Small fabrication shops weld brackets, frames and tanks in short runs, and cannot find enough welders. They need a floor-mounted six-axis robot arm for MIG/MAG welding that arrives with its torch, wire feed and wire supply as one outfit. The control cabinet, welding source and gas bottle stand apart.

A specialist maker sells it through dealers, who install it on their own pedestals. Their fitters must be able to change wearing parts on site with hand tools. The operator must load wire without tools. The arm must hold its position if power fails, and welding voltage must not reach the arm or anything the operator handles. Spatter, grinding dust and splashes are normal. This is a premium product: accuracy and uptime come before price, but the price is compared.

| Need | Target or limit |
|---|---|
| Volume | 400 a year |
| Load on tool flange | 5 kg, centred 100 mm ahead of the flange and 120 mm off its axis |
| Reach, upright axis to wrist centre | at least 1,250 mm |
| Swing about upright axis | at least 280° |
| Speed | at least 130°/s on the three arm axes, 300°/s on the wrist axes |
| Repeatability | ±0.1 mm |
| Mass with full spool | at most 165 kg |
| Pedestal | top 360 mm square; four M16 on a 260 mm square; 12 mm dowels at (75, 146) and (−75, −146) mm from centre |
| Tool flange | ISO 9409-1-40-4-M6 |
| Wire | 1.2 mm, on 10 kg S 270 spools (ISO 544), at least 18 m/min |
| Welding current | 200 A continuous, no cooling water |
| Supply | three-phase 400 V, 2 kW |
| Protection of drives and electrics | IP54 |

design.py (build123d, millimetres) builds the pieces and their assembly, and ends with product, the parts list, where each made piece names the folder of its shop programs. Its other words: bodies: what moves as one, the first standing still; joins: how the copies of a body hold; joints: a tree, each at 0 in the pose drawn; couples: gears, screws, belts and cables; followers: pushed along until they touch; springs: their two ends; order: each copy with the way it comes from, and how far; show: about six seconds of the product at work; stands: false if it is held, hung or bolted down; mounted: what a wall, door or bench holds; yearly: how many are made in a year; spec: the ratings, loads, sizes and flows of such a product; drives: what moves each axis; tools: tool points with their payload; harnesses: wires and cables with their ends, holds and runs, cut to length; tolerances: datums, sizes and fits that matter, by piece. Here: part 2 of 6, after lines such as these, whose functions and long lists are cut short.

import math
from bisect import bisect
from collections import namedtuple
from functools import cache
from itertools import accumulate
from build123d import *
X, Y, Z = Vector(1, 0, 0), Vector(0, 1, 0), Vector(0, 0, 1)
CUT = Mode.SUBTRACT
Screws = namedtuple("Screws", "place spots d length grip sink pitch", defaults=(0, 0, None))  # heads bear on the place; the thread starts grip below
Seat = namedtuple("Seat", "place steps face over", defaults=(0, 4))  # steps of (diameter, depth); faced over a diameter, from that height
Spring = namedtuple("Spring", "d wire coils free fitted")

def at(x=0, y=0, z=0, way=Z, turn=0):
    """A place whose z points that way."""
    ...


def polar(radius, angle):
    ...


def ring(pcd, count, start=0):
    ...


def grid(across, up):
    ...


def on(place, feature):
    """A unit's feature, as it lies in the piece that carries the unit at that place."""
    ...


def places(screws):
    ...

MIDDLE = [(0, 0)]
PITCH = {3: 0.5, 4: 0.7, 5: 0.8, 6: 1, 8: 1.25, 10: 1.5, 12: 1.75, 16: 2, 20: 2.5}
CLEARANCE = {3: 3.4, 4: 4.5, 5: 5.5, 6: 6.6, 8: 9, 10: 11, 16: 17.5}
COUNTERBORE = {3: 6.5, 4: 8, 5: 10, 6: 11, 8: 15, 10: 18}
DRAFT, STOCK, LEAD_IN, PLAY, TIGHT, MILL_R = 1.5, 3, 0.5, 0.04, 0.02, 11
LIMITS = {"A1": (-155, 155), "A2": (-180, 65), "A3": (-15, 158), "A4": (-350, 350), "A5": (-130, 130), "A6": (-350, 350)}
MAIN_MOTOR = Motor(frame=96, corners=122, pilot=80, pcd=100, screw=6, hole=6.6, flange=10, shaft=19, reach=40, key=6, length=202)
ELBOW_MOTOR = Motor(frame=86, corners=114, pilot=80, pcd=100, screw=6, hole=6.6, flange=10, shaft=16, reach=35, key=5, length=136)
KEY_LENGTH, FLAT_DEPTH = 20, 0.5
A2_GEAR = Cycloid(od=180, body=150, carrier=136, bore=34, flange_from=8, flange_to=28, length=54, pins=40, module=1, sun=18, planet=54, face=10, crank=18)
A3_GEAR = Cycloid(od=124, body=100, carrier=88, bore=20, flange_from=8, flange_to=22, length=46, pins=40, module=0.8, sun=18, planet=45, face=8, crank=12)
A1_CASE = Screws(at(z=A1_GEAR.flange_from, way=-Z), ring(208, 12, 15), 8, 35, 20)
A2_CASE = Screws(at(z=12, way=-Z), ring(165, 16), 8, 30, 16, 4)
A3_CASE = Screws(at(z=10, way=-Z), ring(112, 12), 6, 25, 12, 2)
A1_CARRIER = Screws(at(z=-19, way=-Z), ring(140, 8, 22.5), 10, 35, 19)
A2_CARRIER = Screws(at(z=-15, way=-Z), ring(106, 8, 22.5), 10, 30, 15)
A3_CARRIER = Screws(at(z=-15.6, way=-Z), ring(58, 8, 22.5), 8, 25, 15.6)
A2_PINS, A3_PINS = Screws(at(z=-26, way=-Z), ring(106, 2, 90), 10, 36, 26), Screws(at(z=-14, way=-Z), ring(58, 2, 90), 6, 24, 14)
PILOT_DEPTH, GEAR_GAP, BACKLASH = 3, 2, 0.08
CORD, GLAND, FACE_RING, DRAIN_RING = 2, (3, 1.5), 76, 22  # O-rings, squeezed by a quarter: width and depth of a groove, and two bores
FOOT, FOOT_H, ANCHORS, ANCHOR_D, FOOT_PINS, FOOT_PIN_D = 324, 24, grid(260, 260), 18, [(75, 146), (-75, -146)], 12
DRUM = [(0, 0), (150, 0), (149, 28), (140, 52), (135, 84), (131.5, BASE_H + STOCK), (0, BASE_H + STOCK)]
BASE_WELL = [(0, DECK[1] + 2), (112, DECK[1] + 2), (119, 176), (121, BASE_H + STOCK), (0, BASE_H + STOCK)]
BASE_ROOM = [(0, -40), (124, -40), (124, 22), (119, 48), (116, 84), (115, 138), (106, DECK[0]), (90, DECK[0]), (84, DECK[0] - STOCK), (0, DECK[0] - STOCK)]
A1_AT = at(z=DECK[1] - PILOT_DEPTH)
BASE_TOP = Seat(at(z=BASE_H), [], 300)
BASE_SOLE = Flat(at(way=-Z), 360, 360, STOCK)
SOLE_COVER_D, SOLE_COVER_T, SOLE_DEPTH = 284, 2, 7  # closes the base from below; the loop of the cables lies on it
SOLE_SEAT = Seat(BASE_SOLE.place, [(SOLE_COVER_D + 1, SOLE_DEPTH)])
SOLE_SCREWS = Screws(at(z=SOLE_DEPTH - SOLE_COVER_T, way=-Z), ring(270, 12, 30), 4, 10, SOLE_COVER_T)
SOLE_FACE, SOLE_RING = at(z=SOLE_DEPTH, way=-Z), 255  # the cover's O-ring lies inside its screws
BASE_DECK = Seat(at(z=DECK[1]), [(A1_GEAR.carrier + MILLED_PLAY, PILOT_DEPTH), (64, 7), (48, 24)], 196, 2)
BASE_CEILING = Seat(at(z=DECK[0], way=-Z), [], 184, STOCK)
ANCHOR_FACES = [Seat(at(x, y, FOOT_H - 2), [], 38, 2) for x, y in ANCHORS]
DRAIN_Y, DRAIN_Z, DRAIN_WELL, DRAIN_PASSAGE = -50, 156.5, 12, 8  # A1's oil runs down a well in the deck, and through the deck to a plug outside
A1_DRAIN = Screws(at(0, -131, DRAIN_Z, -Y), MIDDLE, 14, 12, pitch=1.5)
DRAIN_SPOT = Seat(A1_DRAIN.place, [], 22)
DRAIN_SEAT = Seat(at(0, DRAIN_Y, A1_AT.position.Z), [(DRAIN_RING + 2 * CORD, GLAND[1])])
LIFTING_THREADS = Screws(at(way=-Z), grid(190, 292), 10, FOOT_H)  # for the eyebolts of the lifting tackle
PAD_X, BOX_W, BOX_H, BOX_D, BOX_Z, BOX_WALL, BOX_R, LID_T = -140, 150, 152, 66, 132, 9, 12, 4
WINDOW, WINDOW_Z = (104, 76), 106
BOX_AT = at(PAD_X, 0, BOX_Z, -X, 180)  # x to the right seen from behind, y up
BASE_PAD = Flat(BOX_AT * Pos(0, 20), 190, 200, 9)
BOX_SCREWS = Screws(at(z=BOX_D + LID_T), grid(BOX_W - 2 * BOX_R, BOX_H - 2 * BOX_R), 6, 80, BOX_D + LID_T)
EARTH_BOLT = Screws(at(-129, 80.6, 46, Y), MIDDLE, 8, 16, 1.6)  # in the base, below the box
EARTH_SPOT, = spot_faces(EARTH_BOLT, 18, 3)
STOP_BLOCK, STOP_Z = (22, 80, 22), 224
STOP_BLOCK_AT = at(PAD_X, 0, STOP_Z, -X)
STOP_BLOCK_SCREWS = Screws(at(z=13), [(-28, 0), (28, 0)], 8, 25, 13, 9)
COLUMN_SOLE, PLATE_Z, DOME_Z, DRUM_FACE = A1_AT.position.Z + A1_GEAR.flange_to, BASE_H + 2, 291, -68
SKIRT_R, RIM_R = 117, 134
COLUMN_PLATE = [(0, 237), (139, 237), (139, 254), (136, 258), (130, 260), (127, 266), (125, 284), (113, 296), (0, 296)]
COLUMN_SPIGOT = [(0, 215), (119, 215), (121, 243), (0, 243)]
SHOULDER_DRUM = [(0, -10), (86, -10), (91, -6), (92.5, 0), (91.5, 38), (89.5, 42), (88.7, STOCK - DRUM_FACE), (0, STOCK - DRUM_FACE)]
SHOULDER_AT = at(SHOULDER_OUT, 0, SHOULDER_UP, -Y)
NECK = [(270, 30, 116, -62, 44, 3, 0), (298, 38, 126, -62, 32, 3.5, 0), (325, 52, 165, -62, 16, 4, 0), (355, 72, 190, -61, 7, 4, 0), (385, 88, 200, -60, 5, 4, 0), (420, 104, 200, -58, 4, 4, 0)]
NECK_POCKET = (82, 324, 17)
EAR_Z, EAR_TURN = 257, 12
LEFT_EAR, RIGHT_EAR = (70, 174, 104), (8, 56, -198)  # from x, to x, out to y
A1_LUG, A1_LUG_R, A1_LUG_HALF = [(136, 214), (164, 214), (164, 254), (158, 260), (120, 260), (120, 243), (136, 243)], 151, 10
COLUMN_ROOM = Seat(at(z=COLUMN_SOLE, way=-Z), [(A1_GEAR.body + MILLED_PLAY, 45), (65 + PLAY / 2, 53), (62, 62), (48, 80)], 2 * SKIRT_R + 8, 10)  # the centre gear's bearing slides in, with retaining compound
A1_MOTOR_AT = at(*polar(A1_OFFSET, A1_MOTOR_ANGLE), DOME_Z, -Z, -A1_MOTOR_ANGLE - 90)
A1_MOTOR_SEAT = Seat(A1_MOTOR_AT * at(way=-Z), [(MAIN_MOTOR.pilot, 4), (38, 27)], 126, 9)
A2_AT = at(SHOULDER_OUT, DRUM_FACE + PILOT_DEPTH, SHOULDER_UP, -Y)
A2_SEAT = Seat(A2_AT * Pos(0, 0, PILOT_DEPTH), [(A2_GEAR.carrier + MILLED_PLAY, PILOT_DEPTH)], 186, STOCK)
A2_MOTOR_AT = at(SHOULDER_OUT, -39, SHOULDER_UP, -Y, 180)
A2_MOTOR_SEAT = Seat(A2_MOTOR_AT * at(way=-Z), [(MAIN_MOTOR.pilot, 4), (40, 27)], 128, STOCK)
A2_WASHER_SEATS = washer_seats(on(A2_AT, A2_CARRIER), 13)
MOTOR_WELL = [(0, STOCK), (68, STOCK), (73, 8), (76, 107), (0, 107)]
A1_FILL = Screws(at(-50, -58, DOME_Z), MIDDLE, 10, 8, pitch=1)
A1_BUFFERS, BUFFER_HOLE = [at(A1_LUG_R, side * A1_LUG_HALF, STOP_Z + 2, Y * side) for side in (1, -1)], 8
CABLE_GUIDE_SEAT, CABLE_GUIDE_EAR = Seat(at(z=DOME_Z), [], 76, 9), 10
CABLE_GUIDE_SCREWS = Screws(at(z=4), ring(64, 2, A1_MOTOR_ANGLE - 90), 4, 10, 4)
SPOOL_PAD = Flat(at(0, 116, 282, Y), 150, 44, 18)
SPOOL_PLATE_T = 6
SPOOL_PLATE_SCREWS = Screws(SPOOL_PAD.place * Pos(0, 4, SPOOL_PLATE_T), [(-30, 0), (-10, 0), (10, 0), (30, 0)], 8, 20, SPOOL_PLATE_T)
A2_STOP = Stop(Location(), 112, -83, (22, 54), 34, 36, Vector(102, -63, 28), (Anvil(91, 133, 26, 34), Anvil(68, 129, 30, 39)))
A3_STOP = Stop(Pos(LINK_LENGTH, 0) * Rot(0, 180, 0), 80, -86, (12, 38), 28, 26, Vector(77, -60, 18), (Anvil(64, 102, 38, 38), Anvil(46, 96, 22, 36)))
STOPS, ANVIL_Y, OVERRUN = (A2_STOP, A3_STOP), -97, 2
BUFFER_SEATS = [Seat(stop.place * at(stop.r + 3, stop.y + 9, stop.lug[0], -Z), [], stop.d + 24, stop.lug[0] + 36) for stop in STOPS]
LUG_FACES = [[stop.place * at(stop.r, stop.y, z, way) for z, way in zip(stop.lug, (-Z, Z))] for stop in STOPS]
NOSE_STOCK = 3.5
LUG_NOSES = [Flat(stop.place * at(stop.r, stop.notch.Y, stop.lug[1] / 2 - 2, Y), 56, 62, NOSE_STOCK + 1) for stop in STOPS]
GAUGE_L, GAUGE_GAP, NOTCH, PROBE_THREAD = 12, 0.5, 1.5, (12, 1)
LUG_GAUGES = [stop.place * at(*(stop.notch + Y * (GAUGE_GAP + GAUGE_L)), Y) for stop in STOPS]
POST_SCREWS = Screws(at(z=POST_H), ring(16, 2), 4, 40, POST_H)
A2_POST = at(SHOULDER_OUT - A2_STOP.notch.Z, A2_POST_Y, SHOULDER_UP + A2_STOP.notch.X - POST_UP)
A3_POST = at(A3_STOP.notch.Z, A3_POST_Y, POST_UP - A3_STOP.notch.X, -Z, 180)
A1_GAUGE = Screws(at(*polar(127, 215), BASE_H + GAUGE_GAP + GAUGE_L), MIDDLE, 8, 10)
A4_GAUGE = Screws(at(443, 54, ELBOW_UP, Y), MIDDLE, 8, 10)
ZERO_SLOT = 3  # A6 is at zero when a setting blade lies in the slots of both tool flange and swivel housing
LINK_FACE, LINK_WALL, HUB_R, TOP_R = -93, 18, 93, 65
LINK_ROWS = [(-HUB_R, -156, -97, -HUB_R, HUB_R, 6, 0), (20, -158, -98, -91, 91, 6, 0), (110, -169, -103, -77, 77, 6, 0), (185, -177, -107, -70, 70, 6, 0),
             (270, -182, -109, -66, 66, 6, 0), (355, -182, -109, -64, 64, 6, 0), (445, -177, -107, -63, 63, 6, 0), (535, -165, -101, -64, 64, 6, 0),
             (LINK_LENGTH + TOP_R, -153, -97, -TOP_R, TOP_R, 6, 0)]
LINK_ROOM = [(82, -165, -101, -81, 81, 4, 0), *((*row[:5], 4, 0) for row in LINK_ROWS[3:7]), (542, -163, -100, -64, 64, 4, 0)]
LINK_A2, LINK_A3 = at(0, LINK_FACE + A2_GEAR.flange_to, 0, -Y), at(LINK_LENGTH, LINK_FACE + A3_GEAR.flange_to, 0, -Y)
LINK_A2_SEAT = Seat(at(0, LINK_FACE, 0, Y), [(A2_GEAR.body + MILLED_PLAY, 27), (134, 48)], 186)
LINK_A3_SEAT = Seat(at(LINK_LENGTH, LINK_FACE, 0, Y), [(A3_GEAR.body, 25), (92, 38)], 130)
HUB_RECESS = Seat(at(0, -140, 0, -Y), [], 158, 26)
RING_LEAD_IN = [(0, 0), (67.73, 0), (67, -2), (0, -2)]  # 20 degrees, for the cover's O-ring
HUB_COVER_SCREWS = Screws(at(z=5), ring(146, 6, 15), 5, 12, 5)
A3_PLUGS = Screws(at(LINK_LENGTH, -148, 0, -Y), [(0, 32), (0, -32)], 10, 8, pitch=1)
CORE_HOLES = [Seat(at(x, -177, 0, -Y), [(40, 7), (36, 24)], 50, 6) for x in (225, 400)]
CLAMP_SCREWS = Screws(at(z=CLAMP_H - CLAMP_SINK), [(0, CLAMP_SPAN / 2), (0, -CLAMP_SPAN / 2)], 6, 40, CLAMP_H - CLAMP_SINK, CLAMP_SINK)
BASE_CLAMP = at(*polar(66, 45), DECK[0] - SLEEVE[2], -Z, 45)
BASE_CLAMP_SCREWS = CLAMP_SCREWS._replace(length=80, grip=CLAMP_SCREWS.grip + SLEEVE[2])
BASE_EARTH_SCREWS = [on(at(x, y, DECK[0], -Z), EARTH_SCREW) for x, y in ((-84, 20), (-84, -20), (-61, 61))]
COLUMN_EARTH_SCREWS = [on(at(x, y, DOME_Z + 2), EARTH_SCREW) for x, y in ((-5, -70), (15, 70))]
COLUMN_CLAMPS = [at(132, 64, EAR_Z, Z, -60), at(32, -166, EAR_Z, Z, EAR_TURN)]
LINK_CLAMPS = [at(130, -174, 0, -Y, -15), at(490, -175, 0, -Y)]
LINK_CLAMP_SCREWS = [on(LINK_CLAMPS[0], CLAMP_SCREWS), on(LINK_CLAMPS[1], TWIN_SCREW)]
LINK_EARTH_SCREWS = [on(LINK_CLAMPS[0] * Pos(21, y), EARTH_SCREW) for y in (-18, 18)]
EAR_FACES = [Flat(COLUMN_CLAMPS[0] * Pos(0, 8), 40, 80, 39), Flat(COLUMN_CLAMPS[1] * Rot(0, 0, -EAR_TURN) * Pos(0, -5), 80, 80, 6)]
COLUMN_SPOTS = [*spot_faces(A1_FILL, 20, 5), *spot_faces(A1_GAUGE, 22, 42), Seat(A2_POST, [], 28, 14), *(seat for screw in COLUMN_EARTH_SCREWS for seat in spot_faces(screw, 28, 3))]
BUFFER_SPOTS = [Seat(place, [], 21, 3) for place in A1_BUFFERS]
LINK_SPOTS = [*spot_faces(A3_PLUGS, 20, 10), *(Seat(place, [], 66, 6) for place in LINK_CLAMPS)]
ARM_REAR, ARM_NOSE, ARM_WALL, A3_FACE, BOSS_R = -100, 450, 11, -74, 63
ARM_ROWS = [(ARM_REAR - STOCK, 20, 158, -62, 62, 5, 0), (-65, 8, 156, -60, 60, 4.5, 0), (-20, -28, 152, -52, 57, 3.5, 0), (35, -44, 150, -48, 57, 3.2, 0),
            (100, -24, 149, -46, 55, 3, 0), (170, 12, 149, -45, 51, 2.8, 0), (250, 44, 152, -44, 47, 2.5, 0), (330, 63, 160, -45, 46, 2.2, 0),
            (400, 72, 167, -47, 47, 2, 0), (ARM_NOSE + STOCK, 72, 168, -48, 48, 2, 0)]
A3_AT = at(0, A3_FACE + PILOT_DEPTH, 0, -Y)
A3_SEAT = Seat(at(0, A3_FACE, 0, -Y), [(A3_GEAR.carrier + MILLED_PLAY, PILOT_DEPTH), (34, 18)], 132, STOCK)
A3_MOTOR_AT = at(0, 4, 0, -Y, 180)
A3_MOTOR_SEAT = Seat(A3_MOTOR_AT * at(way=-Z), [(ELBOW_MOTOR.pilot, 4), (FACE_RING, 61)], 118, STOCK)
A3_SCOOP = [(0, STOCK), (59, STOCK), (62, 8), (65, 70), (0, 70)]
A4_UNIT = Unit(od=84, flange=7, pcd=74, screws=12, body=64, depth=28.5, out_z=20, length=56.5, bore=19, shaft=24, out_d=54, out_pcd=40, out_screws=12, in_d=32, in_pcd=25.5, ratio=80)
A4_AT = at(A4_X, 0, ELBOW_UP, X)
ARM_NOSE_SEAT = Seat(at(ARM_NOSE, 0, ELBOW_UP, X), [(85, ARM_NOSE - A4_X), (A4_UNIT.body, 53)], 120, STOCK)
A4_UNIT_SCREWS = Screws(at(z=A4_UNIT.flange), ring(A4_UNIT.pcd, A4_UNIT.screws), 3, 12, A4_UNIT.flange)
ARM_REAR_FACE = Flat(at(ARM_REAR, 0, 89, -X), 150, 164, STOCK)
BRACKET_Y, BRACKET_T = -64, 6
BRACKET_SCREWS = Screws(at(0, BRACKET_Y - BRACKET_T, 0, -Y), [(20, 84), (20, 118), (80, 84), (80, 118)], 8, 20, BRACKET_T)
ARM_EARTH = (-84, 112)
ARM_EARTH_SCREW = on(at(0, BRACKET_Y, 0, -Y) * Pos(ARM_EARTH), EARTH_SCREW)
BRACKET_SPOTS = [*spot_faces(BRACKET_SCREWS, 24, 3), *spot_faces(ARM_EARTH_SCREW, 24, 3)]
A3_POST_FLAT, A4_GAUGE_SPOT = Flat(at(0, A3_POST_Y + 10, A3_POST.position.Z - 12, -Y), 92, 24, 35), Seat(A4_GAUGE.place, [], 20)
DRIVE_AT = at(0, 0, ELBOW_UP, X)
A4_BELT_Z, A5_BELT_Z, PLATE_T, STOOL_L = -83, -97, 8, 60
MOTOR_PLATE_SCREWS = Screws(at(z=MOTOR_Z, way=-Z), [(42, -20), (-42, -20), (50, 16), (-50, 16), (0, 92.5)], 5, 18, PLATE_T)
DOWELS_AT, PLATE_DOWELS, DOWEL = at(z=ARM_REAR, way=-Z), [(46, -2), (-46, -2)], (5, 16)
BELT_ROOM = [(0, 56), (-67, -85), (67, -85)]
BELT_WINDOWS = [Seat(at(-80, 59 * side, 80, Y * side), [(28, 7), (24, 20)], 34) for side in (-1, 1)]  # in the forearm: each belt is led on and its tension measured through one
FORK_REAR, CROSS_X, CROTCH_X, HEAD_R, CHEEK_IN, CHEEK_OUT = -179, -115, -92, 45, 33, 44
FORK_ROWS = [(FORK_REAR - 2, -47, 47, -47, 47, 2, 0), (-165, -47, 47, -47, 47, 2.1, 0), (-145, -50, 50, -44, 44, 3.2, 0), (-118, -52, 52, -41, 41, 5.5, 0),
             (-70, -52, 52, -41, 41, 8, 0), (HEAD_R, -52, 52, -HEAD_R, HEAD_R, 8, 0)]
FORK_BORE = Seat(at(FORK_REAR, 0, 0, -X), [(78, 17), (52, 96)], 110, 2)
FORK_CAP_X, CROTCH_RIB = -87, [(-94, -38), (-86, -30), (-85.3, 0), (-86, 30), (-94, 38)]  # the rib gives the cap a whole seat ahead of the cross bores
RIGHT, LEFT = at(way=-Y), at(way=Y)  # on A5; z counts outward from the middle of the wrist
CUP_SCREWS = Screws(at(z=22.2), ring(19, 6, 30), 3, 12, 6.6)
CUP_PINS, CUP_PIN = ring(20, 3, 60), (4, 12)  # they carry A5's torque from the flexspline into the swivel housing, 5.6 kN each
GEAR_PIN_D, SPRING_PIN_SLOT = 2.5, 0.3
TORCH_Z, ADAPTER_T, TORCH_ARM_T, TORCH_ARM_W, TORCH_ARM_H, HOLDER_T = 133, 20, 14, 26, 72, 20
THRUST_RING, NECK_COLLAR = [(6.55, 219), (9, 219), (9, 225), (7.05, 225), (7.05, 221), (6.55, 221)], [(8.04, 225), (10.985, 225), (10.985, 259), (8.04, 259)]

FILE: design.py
SMALL_CORD, NECK_RING, LINER_RING = 1.5, (9.5, 204), (5.5, 7)  # the O-rings that keep the gas in: bore and place
NECK_HOLDER_SCREWS = Screws(at(z=232), ring(34, 4, 45), 3, 14, 8)
NECK_D, NECK_WALL, NECK_X, NECK_RUN, NECK_R, NECK_BEND, NECK_END = 16, 1, NECK_COLLAR[0][1], 81, 80, 42, 84
CONDUCTOR_D, CONDUCTOR_WALL, CONDUCTOR_X, CONDUCTOR_OUT = 13, 2, THRUST_RING[0][1], 1.5
NECK_THREAD = (10, 1, 14)  # diameter, pitch, depth
NECK_LAYERS = ("Neck conductor", "Neck sleeve", "Torch neck")
TIP_AT = Pos(NECK_X + NECK_RUN, 0, TORCH_Z - NECK_R) * Rot(0, NECK_BEND, 0) * at(NECK_END, 0, NECK_R, X)  # the neck's end
INSULATOR = [(8.05, -30), (11, -30), (12.5, -27), (12.5, -22), (9.5, -22), (9.5, -4), (9.83, -4), (9.83, -3), (9.3, 1.4), (7.05, 1.4), (7.05, 0), (8.05, 0)]
NOZZLE_SEAT = [(9.52, -22), (12, -22), (12, -2), (10.8, -2), (10.8, 1), (11.5, 1), (11.5, 12), (10.8, 14), (9.95, 14), (9.95, -4.05), (9.52, -4.05)]
TIP_EDGE = 0.1  # the contact tip's shoulder carries its current and heat into the holder, so the edges of this seat are only just broken
TIP_HOLDER = [(3, -10), (5, -10), (5, -0.5), (4.3, -0.5), (4.3, CONDUCTOR_OUT), (8.5, CONDUCTOR_OUT), (8.5, 20), (6.5, 24), (5.5, 44), (3 + TIP_EDGE, 44), (3, 44 - TIP_EDGE),
              (3, 33), (2.5, 33), (2.5, 30), (2, 30), (2, 20.6), (3, 20)]
GAS_HOLE_D, GAS_HOLE_Z = 2, 17
NECK_LINER, CAPILLARY = (1.6, 3.8), (1.5, 2.96, 32)  # bore, diameter, length
CONTACT_TIP = [(0.7, 56.1), (1, 56), (1, 36), (3, 36), (3, 42), (2.3, 42), (2.3, 44), (4 - TIP_EDGE, 44), (4, 44 + TIP_EDGE), (4, 58), (2.5, 68), (0.7, 68)]  # M6, for 1.2 wire

# Wire feeder: x forward, y up, z out of its open side
BRACKET_TOP, BRACKET_R = 154, 8
BRACKET_CHEEK = [(-68, 96), (-30, 72), (130, 72), (150, 48), (188, 48), (188, 112), (150, 146), (-34, 146), (-44, 154), (-68, 154)]
BRACKET_SHELF = (-18, 96, 10)  # from x, to x, to y
ARM_CLAMPS = [at(-50, BRACKET_Y - BRACKET_T, 122, -Y), at(171, BRACKET_Y - BRACKET_T, 80, -Y)]
VALVE_AT, VALVE = at(122, BRACKET_Y - BRACKET_T, 120, -Y), (30, 24, 20)
VALVE_SCREWS, VALVE_SOCKET, FEED_SOCKET = Screws(at(z=4), [(0, 17), (0, -17)], 4, 10, 4), at(19, 0, 38, X), at(44, 8, -30, X)
FEEDER_AT = at(48, -8, 175, -Y, 6)  # its outlet looks up, which carries the torch cable clear of the forearm
FEEDER_REAR, FEEDER_FRONT, FEEDER_LOW, FEEDER_TOP = -62, 68, 6, 94
FEEDER_PLAN = [(FEEDER_REAR, FEEDER_LOW), (48, FEEDER_LOW), (FEEDER_FRONT, 26), (FEEDER_FRONT, 82), (56, FEEDER_TOP), (-44, FEEDER_TOP), (FEEDER_REAR, 76)]  # at the rim
FEEDER_W, FEEDER_WALL, FEEDER_BACK, FEEDER_R, DOOR_T, MOULD_DRAFT = 48, 3.5, 4, 10, 2, 1
WIRE_Y, WIRE_Z, ROLL_X, ROLL_R = 50, 24, -6, 15
# The feeder sits by two tubular feet between the legs of a folded stand
STAND_T, STAND_R, STAND_ENDS, STAND_Z, STAND_TOP = 3, 3, (-8, 90), BRACKET_TOP + BRACKET_T, 19
STAND_EDGES = [[(42, 10), (27, 10), (20, 3), (-32, 3), (-39, 10), (-54, 10)], [(58, STAND_TOP), (FEEDER_REAR, STAND_TOP)]]  # of the legs behind the feeder and below its door
STAND_SCREWS = Screws(at(41, FEEDER_AT.position.Y - FEEDER_W / 2, STAND_Z + STAND_T), grid(40, 22), 6, 10, STAND_T)
FEEDER_SCREWS, FEEDER_FOOT = Screws(at(z=FEEDER_W + STAND_T), [(-46, 2), (34, 2)], 5, 60, FEEDER_W + 2 * STAND_T), 12
Shoulder = namedtuple("Shoulder", "d length head height screw")  # a shoulder screw; its thread starts at the screw's place
# The door swings up about a shoulder screw, and is shut by a thumb screw in an open slot; both sit in brass inserts
INSERT, INSERT_BOSS, DOOR_SLOT = (4, 5, 8), (11, 12), (4.5, 14, 296)  # thread, diameter, length; diameter, depth; the slot's width, length and heading
DOOR_PIVOT = Shoulder(5, 2.5, 9, 4, Screws(at(FEEDER_FRONT - 4, FEEDER_TOP - 4, FEEDER_W), MIDDLE, 4, 7))
DOOR_SCREW, DOOR_KNOB, DOOR_WASHER = Screws(at(FEEDER_REAR - 3, 28, FEEDER_W + DOOR_T), MIDDLE, 4, 8, DOOR_T), (12, 10), (5.2, 8.5, 0.15)
DOOR_PEG, DOOR_PEG_AHEAD, DOOR_OPEN = 6, 11, 125  # past upright, the door rests on a peg ahead of its pivot
DOOR_INSERTS = [screw.place * Pos(0, 0, -screw.grip) for screw in (DOOR_PIVOT.screw, DOOR_SCREW)]
DOOR_PLAN = [(-72, STAND_TOP + 1), (62, STAND_TOP + 1), FEEDER_PLAN[2], (FEEDER_FRONT, 76), (70, 82), (70, 96), (56, 96), (50, FEEDER_TOP), *FEEDER_PLAN[-2:], (FEEDER_REAR, 44), (-72, 34)]
FEED_MOTOR_AT, FEED_PILOT, FEED_MOTOR_CAN = at(ROLL_X, WIRE_Y - ROLL_R), 32, at(-24, -4, -29, Y)
DRIVE_PLATE, DRIVE_PLATE_Y, DRIVE_PLATE_Z = (80, 72), 48, 10  # steel, screwed to the motor through the housing's back: it carries both pivots, and the roll force stays out of the plastic
FEED_MOTOR_SCREWS = Screws(at(z=8), [(24, 8), (-24, 8), (18, -16), (-18, -16)], 4, 16, 8, 2)
# 1.2 wire stands 0.3 out of the roll's 40 degree groove
FEED_ROLL = [(11, 19), (ROLL_R, 19), (ROLL_R, 23.25), (13.7, 23.72), (13.7, 24.28), (ROLL_R, 24.75), (ROLL_R, 29), (11, 29)]
ROLL_BUSH = [(8, 17.5), (12.5, 17.5), (12.5, 19), (11.03, 19), (11.03, 29), (8, 29)]  # keeps the live wire's voltage off the motor
ROLL_HUB = [(5, 10), (10, 10), (10, 17.5), (8.03, 17.5), (8.03, 29), (5, 29)]
FEED_ROLL_SCREW = Screws(at(10.5, 0, 13.8, X), MIDDLE, 4, 6)
# The pressure roll's hardened tyre sits on an insulating bush over its bearing: lever, spring and knob are dead
# The bush is pressed into the tyre, and the bearing 608 is then bonded in, so that it keeps its radial play
PRESSURE_TYRE, TYRE_BUSH = (25, 2 * ROLL_R, 0.5, 6.5), (22.1, 25.08, 0, 7)  # bore, diameter, from, to
LEVER_Y, LEVER_Z, LEVER_T, LEVER_W, LEVER_ENDS, LEVER_OPEN = WIRE_Y + ROLL_R, DRIVE_PLATE_Z + 0.1, 24.8, 14, (-36, 30), 17
LEVER_PIVOT = Shoulder(8, 25, 13, 4, Screws(at(22, LEVER_Y + 3, DRIVE_PLATE_Z), MIDDLE, 6, 6))
ROLL_PIN, ROLL_PIN_AT, ROLL_SLOT = (8, 20), at(ROLL_X, LEVER_Y, LEVER_Z + LEVER_T), (37, 8)
# The tensioner is an eye bolt that swings back out of the lever's fork, with its spring and its setting; 111 N there give 210 N at the roll
SPRING_X, SPRING_Z, EYE_Y, EYE_BOLT, TENSIONER_OPEN, FORK_W = -31, 17, 32, (5, 70, 12, 6), 18, 8  # thread, length, the eye's diameter and thickness
EYE_PIVOT, EYE_SPACER = Shoulder(5, 10.2, 9, 4, Screws(at(SPRING_X, EYE_Y, DRIVE_PLATE_Z), MIDDLE, 4, 6)), (5.1, 8, 4)
PIVOT_RELIEF, PIVOT_RELIEFS = (8, 1.5), [pivot.screw.place * Pos(0, 0, FEEDER_BACK - DRIVE_PLATE_Z) for pivot in (LEVER_PIVOT, EYE_PIVOT)]  # in the housing, under the pivots' tips
TENSIONER_AT, FORK_TOP = at(SPRING_X, EYE_Y, SPRING_Z, Y), LEVER_Y + LEVER_W / 2 - EYE_Y
FORK_SEAT = Seat(TENSIONER_AT * Pos(0, 0, FORK_TOP), [(FORK_W, LEVER_W)])
THRUST_SLEEVE = [(2.6, 7), (3.5, 7), (3.5, FORK_TOP - 1), (6, FORK_TOP + 1.5), (6, FORK_TOP + 3), (2.6, FORK_TOP + 3)]  # its cone drops into the fork's chamfer
PRESSURE_SPRING = Spring(d=9.2, wire=1.6, coils=6, free=20.5, fitted=16)
KNOB_Z, KNOB_THREAD = THRUST_SLEEVE[-1][1] + PRESSURE_SPRING.fitted, 18
KNOB_SLOT_AT, KNOB_SLOT = at(SPRING_X + 7, FEEDER_TOP - 5, SPRING_Z, -X), (26, 12, 40)  # height, width, length
INLET_SCREW, INLET_BOSS = Screws(at(FEEDER_REAR - 7, WIRE_Y, WIRE_Z, -X), MIDDLE, 10, 11), 17
WIRE_GUIDE = [(1, -30), (2, -30), (3.5, -24), (3.5, -11), (5, -11), (5, -3), (4, -3), (4, 0), (12, 0), (12, 16), (4.1, 16), (4.1, 4), (1, 2.1)]  # it keeps the live wire off the frame
GUIDE_SCREW = Screws(at(12, 0, 10, X), MIDDLE, 4, 8)  # it grips the liner
KINK_D, KINK_SLEEVES = 15, [[(100, 75, 230)], [(60, 30, -70), (50, 84, -140)]]  # at feeder and spool: the radius, angle and heading of each bend
# The live outlet lies inside the housing, on two bosses; its neck and the welding cable's lug leave by slots under the door, its gas elbow through the back
OUTLET_AT, OUTLET_FLATS, OUTLET_L = at(FEEDER_FRONT - 31, WIRE_Y, WIRE_Z, X), (7.5, 12), 26
OUTLET = [(1.5, -28), (2.5, -28), (3.5, -4), (5, 0), (21, 0), (21, OUTLET_L), (10.8, OUTLET_L), (10.8, 32), (12, 32), (12, 43), (7.5, 43), (7, 42), (7, 28), (4.5, 28),
          (4.5, 13), (4, 12.7), (4, 4), (1.5, 4)]
OUTLET_SCREWS = Screws(at(0, OUTLET_FLATS[0], OUTLET_L / 2, Y), [(11.5, 6.5), (11.5, -6.5)], 4, 25, sum(OUTLET_FLATS))
OUTLET_INSERTS = [OUTLET_AT * place * Pos(0, 0, -OUTLET_SCREWS.grip) for place in places(OUTLET_SCREWS)]
OUTLET_REST = OUTLET_AT * at(-5, -OUTLET_FLATS[1], 6, Y)
POWER_SCREW, LUG_ANGLE = Screws(at(-12, OUTLET_FLATS[0] + 4, 9, Y), MIDDLE, 8, 16, 4), -60
GAS_PORT, GAS_PASSAGE, GAS_ELBOW = Screws(at(0, -OUTLET_FLATS[1], 19, -Y), MIDDLE, 5, 4), (3, OUTLET_FLATS[1]), at(-18, 0, 20, -X)
WALL_SLOTS = [(OUTLET_AT * Pos(0, 0, 22), 23), (Pos((OUTLET_AT * POWER_SCREW.place).position) * Rot(0, 0, LUG_ANGLE) * at(14, 0, 1, X), 22)]  # where each starts, and its width
BOOT = [(4, 30.2), (6.98, 30.2), (6.98, 36), (5.85, 36), (5.85, 38), (6.98, 38), (6.98, 43), (10.5, 43), (10.5, 48), (8.5, 48), (8.5, 59), (19, 59), (21, 62), (20, 135), (17, 162), (11, 182), (4, 182)]
UNION_NUT, SHOCK_SOCKET = [(12, 33), (21, 33), (21, 58), (8.7, 58), (8.7, 48), (12, 48)], Rot(0, 0, 180) * at(27, 0, 72, X)
LINER_END = [(0.8, 4), (3.95, 4), (3.95, 6), (2.85, 6), (2.85, 8), (3.95, 8), (3.95, 10), (1.9, 10), (1.9, BOOT[-1][1]), (0.8, BOOT[-1][1])]
LINER_COLLAR = (28, 30)

# Spool: z runs outward from its plate
SPOOL_X, SPOOL_Z, SPOOL_D, SPOOL_W, SPOOL_BORE, SPOOL_PIN_R = -105, 515, 270, 100, 50.5, 44.5  # wire spool S 270 to ISO 544, with its least bore
SPOOL_AT = at(SPOOL_X, SPOOL_PAD.place.position.Y + SPOOL_PLATE_T, SPOOL_Z, Y, 180)  # y up
SPOOL_PLATE = [(-48, 264), (42, 264), (42, 310), (14, 360), (14, 560), (-52, 660), (-233, 660), (-233, 636), (-165, 590), (-165, 440), (-48, 310)]
GUIDE_X, SPOOL_TAB_W, SPOOL_TAB_L, SPOOL_TAB_R, SPOOL_TOP = SPOOL_X - 100, 36, 75, 14, max(z for _, z in SPOOL_PLATE)
LINER_SCREW = Screws(at(GUIDE_X, 180, SPOOL_TOP + SPOOL_TAB_R + SPOOL_PLATE_T), MIDDLE, 10, 11, SPOOL_PLATE_T)  # on the tangent to the wound wire
PAN_R, PAN_MOUTH, PAN_RIM, PAN_DEPTH, LID_DEPTH, PAN_T, PAN_FLOOR, PAN_EDGE = 138, 142, 160, 50, 81, 2.2, 2.4, 10
# The lid hangs by keyholes on three studs and a thumb screw; with that slackened it is twisted and lifted off, and nothing else comes loose
LID_PCD, LID_TWIST, KEYHOLE, LID_AT = 304, 4, (10, 6), at(z=PAN_DEPTH + LID_DEPTH, way=-Z, turn=-90)
LID_STUD, LID_STUDS_AT = Shoulder(5.5, 2.5, 9, 3, Screws(at(), MIDDLE, 4, 8)), [at(*polar(LID_PCD / 2, turn), PAN_DEPTH) for turn in (-90, 0, 90)]
LID_SCREW, LID_KNOB = Screws(at(-LID_PCD / 2, 0, PAN_DEPTH + PAN_T), MIDDLE, 4, 10, PAN_T), (9, 26)
PRESS_NUT, PRESS_NUT_HOLE, STUD_HOLE = [(2, -2), (4.4, -2), (4.4, 0), (3.04, 0), (3.04, 2), (2, 2)], 6, 4.2
SPINDLE_HOLE, PAN_HOLE, PAN_NOTCH, PAN_NOTCH_AT = 16.5, 25, (44, 30), polar(146, 45)  # the wire leaves by the notch
SPINDLE = [(0, -24), (8, -24), (8, -4), (6.6, -4), (6.6, 0), (12.4, 0), (12.4, PAN_FLOOR), (20, PAN_FLOOR), (20, 6), (9.95, 6), (9.95, 86), (4, 86), (4, 68), (3.4, 68), (3.4, 64), (0, 62)]
BRAKE_Z, BRAKE_SHIM, BRAKE_WASHER, BRAKE_HEIGHT = 84.6, (20, 28, 0.5), (20.3, 28, 0.3), 0.9  # the wave washer is 1.8 high when free
SPOOL_HUB = [(10.05, 6), (52, 6), (52, 14), (25, 14), (25, 113), (18, 113), (18, 92), (16.5, 92), (16.5, BRAKE_Z), (10.05, BRAKE_Z)]
# The retainer is screwed in by hand, and clamps any spool from 100 to 103 wide; on the widest it runs 4.6 clear of the lid
SPOOL_RETAINER, RETAINER_THREAD = [(10, 98), (18, 98), (18, 110), (15.8, 110), (15.8, 114), (36, 114), (36, 121), (10, 121)], (36, 3)
SPINDLE_SCREW = Screws(at(z=87.5), MIDDLE, 8, 16, 1.5)
DRIVE_PIN = Screws(at(SPOOL_PIN_R, 0, 14), MIDDLE, 5, 8)  # its head enters the spool's hole of 10
GUARD, GUARD_D, GUARD_WALL = [(-112, -20), (24, -20), (24, 16), (-44, 84), (-112, 30)], 28, 2.5
GUARD_SCREWS = Screws(at(z=-SPOOL_PLATE_T - 4, way=-Z, turn=180), [(92, 0), (44, 58)], 4, 12, 4, GUARD_D - 4)
PAN_KEYS = [(place.position.X, place.position.Y) for place in places(GUARD_SCREWS)]  # these screws' tips keep the shell from turning


# ---------------------------------------------------------------- features

def broken(profile, edge=0.4):
    """A turned outline of (radius, z) with its square outside corners chamfered."""
    points = [Vector(p) for p in profile]
    sense = sum(a.cross(b).Z for a, b in zip(points, points[1:] + points[:1]))
    out = []
    for a, b, c in zip(points[-1:] + points, points, points[1:] + points[:1]):
        u, v = b - a, c - b
        size = min(edge, round(0.3 * min(u.length, v.length), 1))
        if size >= 0.2 and b.X > 2.9 and abs(u.dot(v)) < 1e-6 and u.cross(v).Z * sense > 0:
            out += [b - u.normalized() * size, b + v.normalized() * size]
        else:
            out.append(b)
    return [(round(p.X, 3), round(p.Y, 3)) for p in out]


def outline(points, radius=0, plane=Plane.XY):
    """A sketch through those corners, rounded by radius."""
    if sum(a[0] * b[1] - a[1] * b[0] for a, b in zip(points, points[1:] + points[:1])) < 0:
        points = points[::-1]
    with BuildSketch(plane) as sketch:
        Polygon(*points, align=None)
        if radius:
            fillet(sketch.vertices(), radius)
    return sketch.sketch


def spin(profile, place=Location(), mode=Mode.ADD):
    """Revolves an outline of (radius, z) about the z of a place."""
    revolve(outline(profile, plane=Plane(place * Plane.XZ.location)), Axis(place), mode=mode)


def band(inner, outer, low, high):
    """The outline of a plain ring, by its diameters."""
    return [(inner / 2, low), (outer / 2, low), (outer / 2, high), (inner / 2, high)]


def turned(profile):
    with BuildPart() as piece:
        spin(profile)
    return piece.part


def sink(profile, screws):
    """Cuts a round hole of that outline at each spot."""
    hole = turned(profile)
    with Locations(*places(screws)):
        add(hole, mode=CUT)


def drilled(place, spots, d, depth):
    sink(band(0, d, -depth, 0), Screws(place, spots, d, depth))


def pinned(*sets):
    for pins in sets:
        drilled(pins.place, pins.spots, pins.d, pins.length + 2)


def pitch_of(screws):
    return screws.pitch or PITCH[screws.d]


def thread_end(screws):
    """How far below the heads a blind thread ends."""
    return screws.length + 1.5 * pitch_of(screws)


def cleared(*sets):
    """Clearance holes, with their counterbores."""
    for s in sets:
        r, wide = CLEARANCE[s.d] / 2, COUNTERBORE[s.d] / 2
        top = [(wide, 0), (wide, s.sink), (0, s.sink)] if s.sink else [(0, 0)]
        sink([(0, -s.grip), (r, -s.grip), (r, 0), *top], s)


def tapped(*sets, through=0):
    """Tapped holes: blind with the drill's point, or through a wall of that thickness."""
    for s in sets:
        core, end = (s.d - pitch_of(s)) / 2, -thread_end(s)
        floor = end - 2 * pitch_of(s)
        blind = [(0, floor - 0.36 * core), (core, floor), (core, end), (s.d / 2, end), (s.d / 2, -s.grip), (0, -s.grip)]
        sink(band(0, s.d, -s.grip - through, -s.grip) if through else blind, s)


def bored(*seats):
    """Faces and stepped bores, with a lead-in at the mouth."""
    for seat in seats:
        points, z = [(0, seat.over), (seat.face / 2, seat.over), (seat.face / 2, 0)] if seat.face else [(0, 0)], 0
        for d, depth in seat.steps:
            points += [(d / 2, z)] if z else [(d / 2 + LEAD_IN, 0), (d / 2, -LEAD_IN)]
            points.append((d / 2, z := -depth))
        spin([*points, (0, z)], seat.place, CUT)


def milled(*flats):
    for flat in flats:
        extrude(outline(grid(flat.width, flat.height), MILL_R, Plane(flat.place)), flat.over, mode=CUT)


def shaft_flat(radius, low, high, turn=0, depth=FLAT_DEPTH):
    with Locations(Rot(0, 0, turn) * Pos(radius - depth, 0, low)):
        Box(depth + 1, 2 * radius, high - low, align=(Align.MIN, Align.CENTER, Align.MIN), mode=CUT)


def face_groove(place, bore=FACE_RING):
    """The groove of an O-ring in a joint face."""
    spin(band(bore + CORD - GLAND[0], bore + CORD + GLAND[0], -GLAND[1], 0), place, CUT)


def zero_slot(place, depth):
    """A slot across a rim, for A6's setting blade."""
    with BuildSketch(Plane(place)) as slot:
        SlotCenterToCenter(2 * ZERO_SLOT, ZERO_SLOT)
    extrude(slot.sketch, -depth, mode=CUT)


def pin_mouth(gear, radius):
    """Where a mitre gear's pin crosses that radius."""
    return at(radius, 0, gear.pin_z, X)


def pin_hole(gear, place=Location()):
    drilled(place * pin_mouth(gear, gear.hub), MIDDLE, GEAR_PIN_D, 2 * gear.hub)


def cup_pin_holes(place=Location()):
    drilled(place * CUP_SCREWS.place, CUP_PINS, CUP_PIN[0], CUP_PIN[1] + 0.5)


def motor_screws(motor):
    return Screws(at(z=-motor.flange, way=-Z), ring(motor.pcd, 4, 45), motor.screw, 3 * motor.screw + 2, motor.flange)


def drafted(sketch, ahead, behind):
    """A boss or rib that tapers both ways from the parting."""
    extrude(sketch, ahead, taper=DRAFT)
    extrude(sketch, -behind, taper=DRAFT)


def ridged(low, high, half):
    """Drafts the upper and lower faces both ways from a parting at y = 0."""
    fall = half * math.tan(math.radians(1.1))
    roof = [(-half, low + fall), (0, low), (half, low + fall), (half, high - fall), (0, high), (-half, high - fall)]
    extrude(outline(roof, plane=Plane.YZ.offset(-half)), 2 * half, mode=Mode.INTERSECT)


def anvils(place, stop, angles):
    """Two ribs beside a joint's drum, each just past the place that a buffer's face has at that angle."""
    faces = (stop.lug[1] + stop.length + OVERRUN, stop.lug[0] - stop.length - OVERRUN)
    for anvil, angle, near, side in zip(stop.anvils, angles, faces, (1, -1)):
        corners = [(anvil.inner, near), (anvil.outer, near), (anvil.outer, near + side * anvil.tip), (anvil.inner, near + side * anvil.root)]
        drafted(outline(corners, 4, Plane(place * Rot(0, 0, angle))), -ANVIL_Y, 4)


def gear_outline(module, teeth, plane=Plane.XY):
    """Involute teeth of 20 degrees, the first on x."""
    pitch_r = module * teeth / 2
    base, root, tip = pitch_r * math.cos(math.radians(20)), pitch_r - 1.25 * module, pitch_r + module
    low, edges = max(base, root), []
    radii = (low, (low + tip) / 2, tip)
    for k in range(teeth):
        middle = 360 * k / teeth
        rise, fall = ([polar(r, middle + side * half_tooth(module, teeth, r)) for r in radii] for side in (-1, 1))
        foot = half_tooth(module, teeth, low)
        edges += [Edge.make_three_point_arc(*rise), Edge.make_line(rise[2], fall[2]), Edge.make_three_point_arc(*fall),
                  Edge.make_line(polar(root, middle + foot), polar(root, middle + 360 / teeth - foot))]
        if low > root:
            edges += [Edge.make_line(polar(root, middle - foot), rise[0]), Edge.make_line(fall[0], polar(root, middle + foot))]
    return plane * Face(Wire(edges))


def half_tooth(module, teeth, radius):
    """Half the angle that an involute tooth takes at that radius."""
    pitch_r, pressure = module * teeth / 2, math.radians(20)
    roll = math.acos(min(1, pitch_r * math.cos(pressure) / radius))
    return math.degrees((math.pi * module / 2 - BACKLASH) / (2 * pitch_r) + math.tan(pressure) - pressure - math.tan(roll) + roll)


# ---------------------------------------------------------------- sculpted bodies

def cross_section(x, y0, y1, z0, z1, n, mid, slope):
    """The outline across X: y0 to y1 wide at the parting mid, z0 to z1 high; n 2 is an ellipse, 6 nearly square. Both halves lean in by slope."""
    y, half, edges = (y0 + y1) / 2, (y1 - y0) / 2, []
    for high in (z1 - mid, z0 - mid):
        lean = min(slope * abs(high), 0.6 * half)
        turns = [k * math.pi / 400 for k in range(401)]
        rise = [abs(math.sin(t)) ** (2 / n) if 0 < k < 400 else 0 for k, t in enumerate(turns)]
        fine = [Vector(x, y + (half - lean * r) * math.copysign(abs(math.cos(t)) ** (2 / n), math.cos(t)), mid + high * r) for t, r in zip(turns, rise)]
        run = [0, *accumulate((b - a).length for a, b in zip(fine, fine[1:]))]
        spots = [(bisect(run, s := run[-1] * k / 12) - 1, s) for k in range(1, 12)]
        points = [fine[0], *(fine[i] + (fine[i + 1] - fine[i]) * ((s - run[i]) / (run[i + 1] - run[i])) for i, s in spots), fine[-1]]
        ways = [Vector(0, -lean, way * high).normalized() * (run[-1] / 12) for way in (1, -1)]
        edges.append(Edge.make_spline(points, ways, parameters=list(range(13)), scale=False))
    return Wire(edges)


def barrel(row, depth):
    """Rows that close an end as a joint's barrel about y, with a rounded rim."""
    x, y0, y1, z0, z1, n, mid = row
    y, out = (y0 + y1) / 2, []
    for f in (0.12, 0.2, 0.3, 0.4, 0.5, 0.6, 0.7, 0.8, 0.87, 0.93, 0.97, 0.99, 1):
        wide = 1 - 0.25 * (1 - f) ** 3
        out.append((x + depth * (1 - math.sqrt(1 - f * f)), y + (y0 - y) * wide, y + (y1 - y) * wide, mid + (z0 - mid) * f, mid + (z1 - mid) * f, n, mid))
    return out


def even(rows):
    """Rows at even steps, on curves that pass through the given ones and never overshoot them."""
    steps = [math.hypot(b[0] - a[0], max(abs(v - u) for u, v in zip(a[1:5], b[1:5]))) for a, b in zip(rows, rows[1:])]
    rates = [[(v - u) / h for u, v in zip(a, b)] for a, b, h in zip(rows, rows[1:], steps)]
    slopes = [rates[0], *([2 * p * q / (p + q) if p * q > 0 else 0 for p, q in zip(a, b)] for a, b in zip(rates, rates[1:])), rates[-1]]
    out, count = [], min(max(round(sum(steps) / 15), 20), 40)
    for i in range(count):
        s, k = i * sum(steps) / (count - 1), 0
        while k < len(steps) - 1 and s > steps[k]:
            s, k = s - steps[k], k + 1
        t, h = s / steps[k], steps[k]
        out.append([(1 + 2 * t) * (1 - t) ** 2 * a + t * (1 - t) ** 2 * h * p + t * t * (3 - 2 * t) * b + t * t * (t - 1) * h * q
                    for a, b, p, q in zip(rows[k], rows[k + 1], slopes[k], slopes[k + 1])])
    return out


def body(rows, wall=0, start=0, end=0, plane=Plane.XY):
    """A smooth solid along X through rows (x, y0, y1, z0, z1, n, mid), or with wall the room inside it. start, end: the radius of a barrel there."""
    if wall:
        near = [(rows[max(k - 1, 0)], rows[min(k + 1, len(rows) - 1)]) for k in range(len(rows))]
        rows = [(r[0], *(r[i] + wall * math.hypot(1, (b[i] - a[i]) / (b[0] - a[0])) * (1 if i % 2 else -1) for i in range(1, 5)), *r[5:]) for r, (a, b) in zip(rows, near)]
    rows = even([*(barrel(rows[0], start) if start else rows[:1]), *rows[1:-1], *(barrel(rows[-1], -end)[::-1] if end else rows[-1:])])
    near = [(rows[max(k - 1, 0)], rows[min(k + 1, len(rows) - 1)]) for k in range(len(rows))]
    steep = [min(math.hypot(1, max(abs(b[1] - a[1]), abs(b[2] - a[2])) / (b[0] - a[0])), 4) for a, b in near]
    return Solid.make_loft([plane * cross_section(*r, math.tan(math.radians(DRAFT)) * s) for r, s in zip(rows, steep)])


def cored(seat, print_length=30, stock=STOCK):
    """The core that leaves stock in a seat's bores, with its print."""
    points, z = [(0, print_length)], print_length
    for d, depth in seat.steps:
        if depth > stock and d > 20:
            points += [(d / 2 - stock, z), (d / 2 - stock, z := stock - depth)]
    spin([*points, (0, z)], seat.place)


# ---------------------------------------------------------------- castings: skin with its stock, cores, then the machining

@cache
def base_skin():
    with BuildPart() as skin:
        extrude(outline(grid(FOOT, FOOT), 32, Plane.XY.offset(-STOCK)), FOOT_H + STOCK, taper=DRAFT)
        fillet(skin.edges().group_by(Axis.Z)[-1], 4)
        spin(DRUM)
        for width, top, rear in ((BOX_W + 12, BOX_Z + BOX_H / 2, PAD_X - 8), (STOP_BLOCK[1] + 12, STOP_Z + 12, PAD_X - 7.5)):
            pad = [(rear, -width / 2), (-90, -width / 2), (-90, width / 2), (rear, width / 2)]
            extrude(outline(pad, 8), top, taper=1.2)
        spin(BASE_WELL, mode=CUT)
    return skin.part


@cache
def base_core():
    with BuildPart() as core:
        spin(BASE_ROOM)
        extrude(outline(grid(*WINDOW), 14, Plane(at(-80, 0, WINDOW_Z, -X))), 71)
    return core.part


def make_base_frame():
    with BuildPart() as base:
        add(base_skin())
        add(base_core(), mode=CUT)
        milled(BASE_SOLE, BASE_PAD)
        bored(SOLE_SEAT, BASE_TOP, BASE_DECK, BASE_CEILING, DRAIN_SEAT, DRAIN_SPOT, EARTH_SPOT, *ANCHOR_FACES)
        face_groove(SOLE_FACE, SOLE_RING)
        drilled(at(z=FOOT_H), ANCHORS, ANCHOR_D, FOOT_H)
        drilled(at(z=FOOT_H), FOOT_PINS, FOOT_PIN_D, FOOT_H)
        cleared(on(A1_AT, A1_CARRIER))
        drilled(DRAIN_SEAT.place, MIDDLE, DRAIN_WELL, A1_AT.position.Z - DRAIN_Z)
        drilled(A1_DRAIN.place, MIDDLE, DRAIN_PASSAGE, DRAIN_Y - A1_DRAIN.place.position.Y)
        tapped(LIFTING_THREADS, through=FOOT_H)
        tapped(on(BOX_AT, BOX_SCREWS), on(STOP_BLOCK_AT, STOP_BLOCK_SCREWS), on(BASE_CLAMP, BASE_CLAMP_SCREWS), *BASE_EARTH_SCREWS, EARTH_BOLT, A1_DRAIN, SOLE_SCREWS)
        notch(A1_GAUGE.place)
    return base.part


def make_sole_cover():
    with BuildPart() as cover:
        with BuildSketch(Plane(SOLE_SCREWS.place)):
            Circle(SOLE_COVER_D / 2)
        extrude(amount=-SOLE_COVER_T)
        cleared(SOLE_SCREWS)
    return cover.part


def notch(gauge):
    """The dimple that a gauge's feeler drops into at the axis' zero."""
    face = -GAUGE_L - GAUGE_GAP
    spin([(0, face - NOTCH), (NOTCH + 0.2, face + 0.2), (0, face + 0.2)], gauge, CUT)


@cache
def column_skin():
    with BuildPart() as skin:
        for profile in (COLUMN_PLATE, COLUMN_SPIGOT):
            spin(profile, Rot(0, 0, 180))
            ridged(profile[0][1] + 1, COLUMN_PLATE[-1][1] - 1, 150)
        spin(SHOULDER_DRUM, SHOULDER_AT)
        add(body(NECK, plane=Plane((0, 0, 0), x_dir=Z, z_dir=Y)))
        drafted(outline(A1_LUG, 3, Plane.XZ), A1_LUG_HALF + 2, A1_LUG_HALF + 2)
        for (rear, front, reach) in (LEFT_EAR, RIGHT_EAR):
            thick = abs(reach) * math.tan(math.radians(1.1))
            ear = [(rear, PLATE_Z - 1 - thick), (front, PLATE_Z - 1 - thick), (front, EAR_Z + 1 + thick), (rear, EAR_Z + 1 + thick)]
            extrude(outline(ear, 6, Plane.XZ), -reach, taper=1.1)
        anvils(SHOULDER_AT, A2_STOP, [-limit for limit in LIMITS["A2"]])
    return skin.part


@cache
def column_core():
    with BuildPart() as core:
        cored(COLUMN_ROOM, 40)
        spin(MOTOR_WELL, A2_MOTOR_SEAT.place)
        x, z, r = NECK_POCKET
        spin([(0, -42), (r - 5, -42), (r - 1, -38), (r + 1, 68), (0, 68)], at(x, 0, z, Y))
    return core.part

def make_column():
    with BuildPart() as column:
        add(column_skin())
        add(column_core(), mode=CUT)
        spin(band(2 * SKIRT_R, 2 * RIM_R, COLUMN_SOLE - 12, PLATE_Z), mode=CUT)
        bored(COLUMN_ROOM, A1_MOTOR_SEAT, CABLE_GUIDE_SEAT, A2_SEAT._replace(over=DRUM_FACE - ANVIL_Y + 1), A2_MOTOR_SEAT, *A2_WASHER_SEATS, *COLUMN_SPOTS, *BUFFER_SPOTS)
        milled(SPOOL_PAD, *EAR_FACES)
        face_groove(A2_AT)
        cleared(on(A2_AT, A2_CARRIER))
        pinned(on(A2_AT, A2_PINS))
        tapped(on(A1_AT, A1_CASE), on(A1_MOTOR_AT, motor_screws(MAIN_MOTOR)), on(A2_MOTOR_AT, motor_screws(MAIN_MOTOR)), SPOOL_PLATE_SCREWS)
        tapped(on(A2_POST, POST_SCREWS), on(CABLE_GUIDE_SEAT.place, CABLE_GUIDE_SCREWS), *COLUMN_EARTH_SCREWS)
        tapped(A1_FILL, through=26)
        tapped(A1_GAUGE, through=14)
        drilled(A1_BUFFERS[0], MIDDLE, BUFFER_HOLE, 2 * A1_LUG_HALF)
        tapped(*(on(place, CLAMP_SCREWS) for place in COLUMN_CLAMPS), through=19)
    return column.part


@cache
def link_skin():
    with BuildPart() as skin:
        add(body(LINK_ROWS, start=HUB_R, end=TOP_R))
        for seat, gear in ((LINK_A2_SEAT, A2_GEAR), (LINK_A3_SEAT, A3_GEAR)):
            spin([(0, -28), (gear.od / 2, -28), (gear.od / 2, 1), (0, STOCK + 1)], seat.place * Rot(0, 0, 40))
        for stop in STOPS:
            half, nose = stop.d / 2 + 2, stop.notch.Y + NOSE_STOCK - stop.y
            lug = [(-half, -32), (half, -32), (half, half / 2), (6, nose), (-half, nose)]
            drafted(outline(lug, 5, Plane(stop.place * Pos(stop.r, stop.y))), stop.lug[1], 4)
        for place in LINK_CLAMPS:
            spin([(0, -14), (37, -14), (29, 2), (0, 3)], place * Rot(0, 0, 40))
    return skin.part


@cache
def link_core():
    with BuildPart() as core:
        add(body(LINK_ROOM, LINK_WALL))
        for seat in CORE_HOLES:
            spin(band(0, 31, -24, 40), seat.place * Rot(0, 0, 40))
        cored(LINK_A3_SEAT)
        spin(band(0, LINK_A2_SEAT.steps[1][0] - 2 * STOCK, -100, 30), LINK_A2_SEAT.place * Rot(0, 0, 40))
    return core.part


def make_link_arm():
    with BuildPart() as link:
        add(link_skin())
        add(link_core(), mode=CUT)
        bored(LINK_A2_SEAT, LINK_A3_SEAT, HUB_RECESS, *CORE_HOLES, *BUFFER_SEATS, *LINK_SPOTS)
        spin(RING_LEAD_IN, HUB_RECESS.place, CUT)
        milled(*LUG_NOSES)
        for gauge in LUG_GAUGES:
            notch(gauge)
        for stop, (face, _) in zip(STOPS, LUG_FACES):
            drilled(face, MIDDLE, BUFFER_HOLE, stop.lug[1] - stop.lug[0])
        tapped(on(LINK_A2, A2_CASE), on(LINK_A3, A3_CASE), on(HUB_RECESS.place, HUB_COVER_SCREWS))
        tapped(A3_PLUGS, through=19)
        tapped(*LINK_CLAMP_SCREWS, *LINK_EARTH_SCREWS, through=26)
    return link.part


@cache
def arm_skin():
    with BuildPart() as skin:
        add(body(ARM_ROWS, plane=Plane.XZ))
        spin([(0, -9), (BOSS_R, -9), (BOSS_R + 1, 0), (BOSS_R - 1, STOCK - A3_FACE), (0, STOCK - A3_FACE)], RIGHT * Rot(0, 0, 90))
        anvils(RIGHT, A3_STOP, [limit - 180 for limit in LIMITS["A3"][::-1]])
        for x, z in (*BRACKET_SCREWS.spots, ARM_EARTH):
            spin([(0, 30), (13, 30), (10, 2 - BRACKET_Y), (0, 2 - BRACKET_Y)], at(x, 0, z, -Y))
        spin([(0, -14), (9.5, -14), (7, 2), (0, 2)], A4_GAUGE.place)
    return skin.part


@cache
def arm_core():
    with BuildPart() as core:
        add(body([(-72, *ARM_ROWS[1][1:]), *ARM_ROWS[2:-1]], ARM_WALL, plane=Plane.XZ))
        spin([(0, -70), (74, -70), (71, 6), (52, 10), (52, 70), (0, 70)], RIGHT * Rot(0, 0, -90), CUT)
        for x, z in BRACKET_SCREWS.spots:
            spin([(0, 40), (9, 40), (13, 60), (0, 60)], at(x, 0, z, -Y), CUT)
        extrude(outline(BELT_ROOM, 24, Plane(DRIVE_AT).offset(ARM_REAR - 35)), 69)
        spin(band(0, A4_UNIT.body - 2 * STOCK, 390, ARM_NOSE), DRIVE_AT)
        cored(ARM_NOSE_SEAT, 40)
    return core.part


def make_forearm():
    with BuildPart() as arm:
        add(arm_skin())
        add(arm_core(), mode=CUT)
        spin(A3_SCOOP, A3_MOTOR_SEAT.place, CUT)
        milled(ARM_REAR_FACE, A3_POST_FLAT)
        bored(A3_SEAT._replace(over=A3_FACE - ANVIL_Y + 1), A3_MOTOR_SEAT, ARM_NOSE_SEAT, *BRACKET_SPOTS, A4_GAUGE_SPOT, *BELT_WINDOWS)
        face_groove(A3_AT)
        cleared(on(A3_AT, A3_CARRIER))
        pinned(on(A3_AT, A3_PINS))
        tapped(on(A3_MOTOR_AT, motor_screws(ELBOW_MOTOR)), on(A4_AT, A4_UNIT_SCREWS), on(DRIVE_AT, MOTOR_PLATE_SCREWS), BRACKET_SCREWS, on(A3_POST, POST_SCREWS), ARM_EARTH_SCREW)
        tapped(A4_GAUGE, through=13)
        drilled(DRIVE_AT * DOWELS_AT, PLATE_DOWELS, DOWEL[0], DOWEL[1] - PLATE_T + 1)
    return arm.part


@cache
def fork_skin():
    with BuildPart() as skin:
        add(body(FORK_ROWS, end=HEAD_R))
        gap = outline([(CROTCH_X, -CHEEK_IN), (90, -CHEEK_IN), (90, CHEEK_IN), (CROTCH_X, CHEEK_IN)], 5)
        for way in (1, -1):
            extrude(gap, 60 * way, taper=-1.1, mode=CUT)
        extrude(outline(CROTCH_RIB, plane=Plane.XZ), CHEEK_IN + 2, both=True)
    return skin.part


@cache
def fork_core():
    with BuildPart() as core:
        spin(band(0, FORK_BORE.steps[1][0] - 2 * STOCK, -122, 30), FORK_BORE.place * Rot(0, 0, 40))
    return core.part
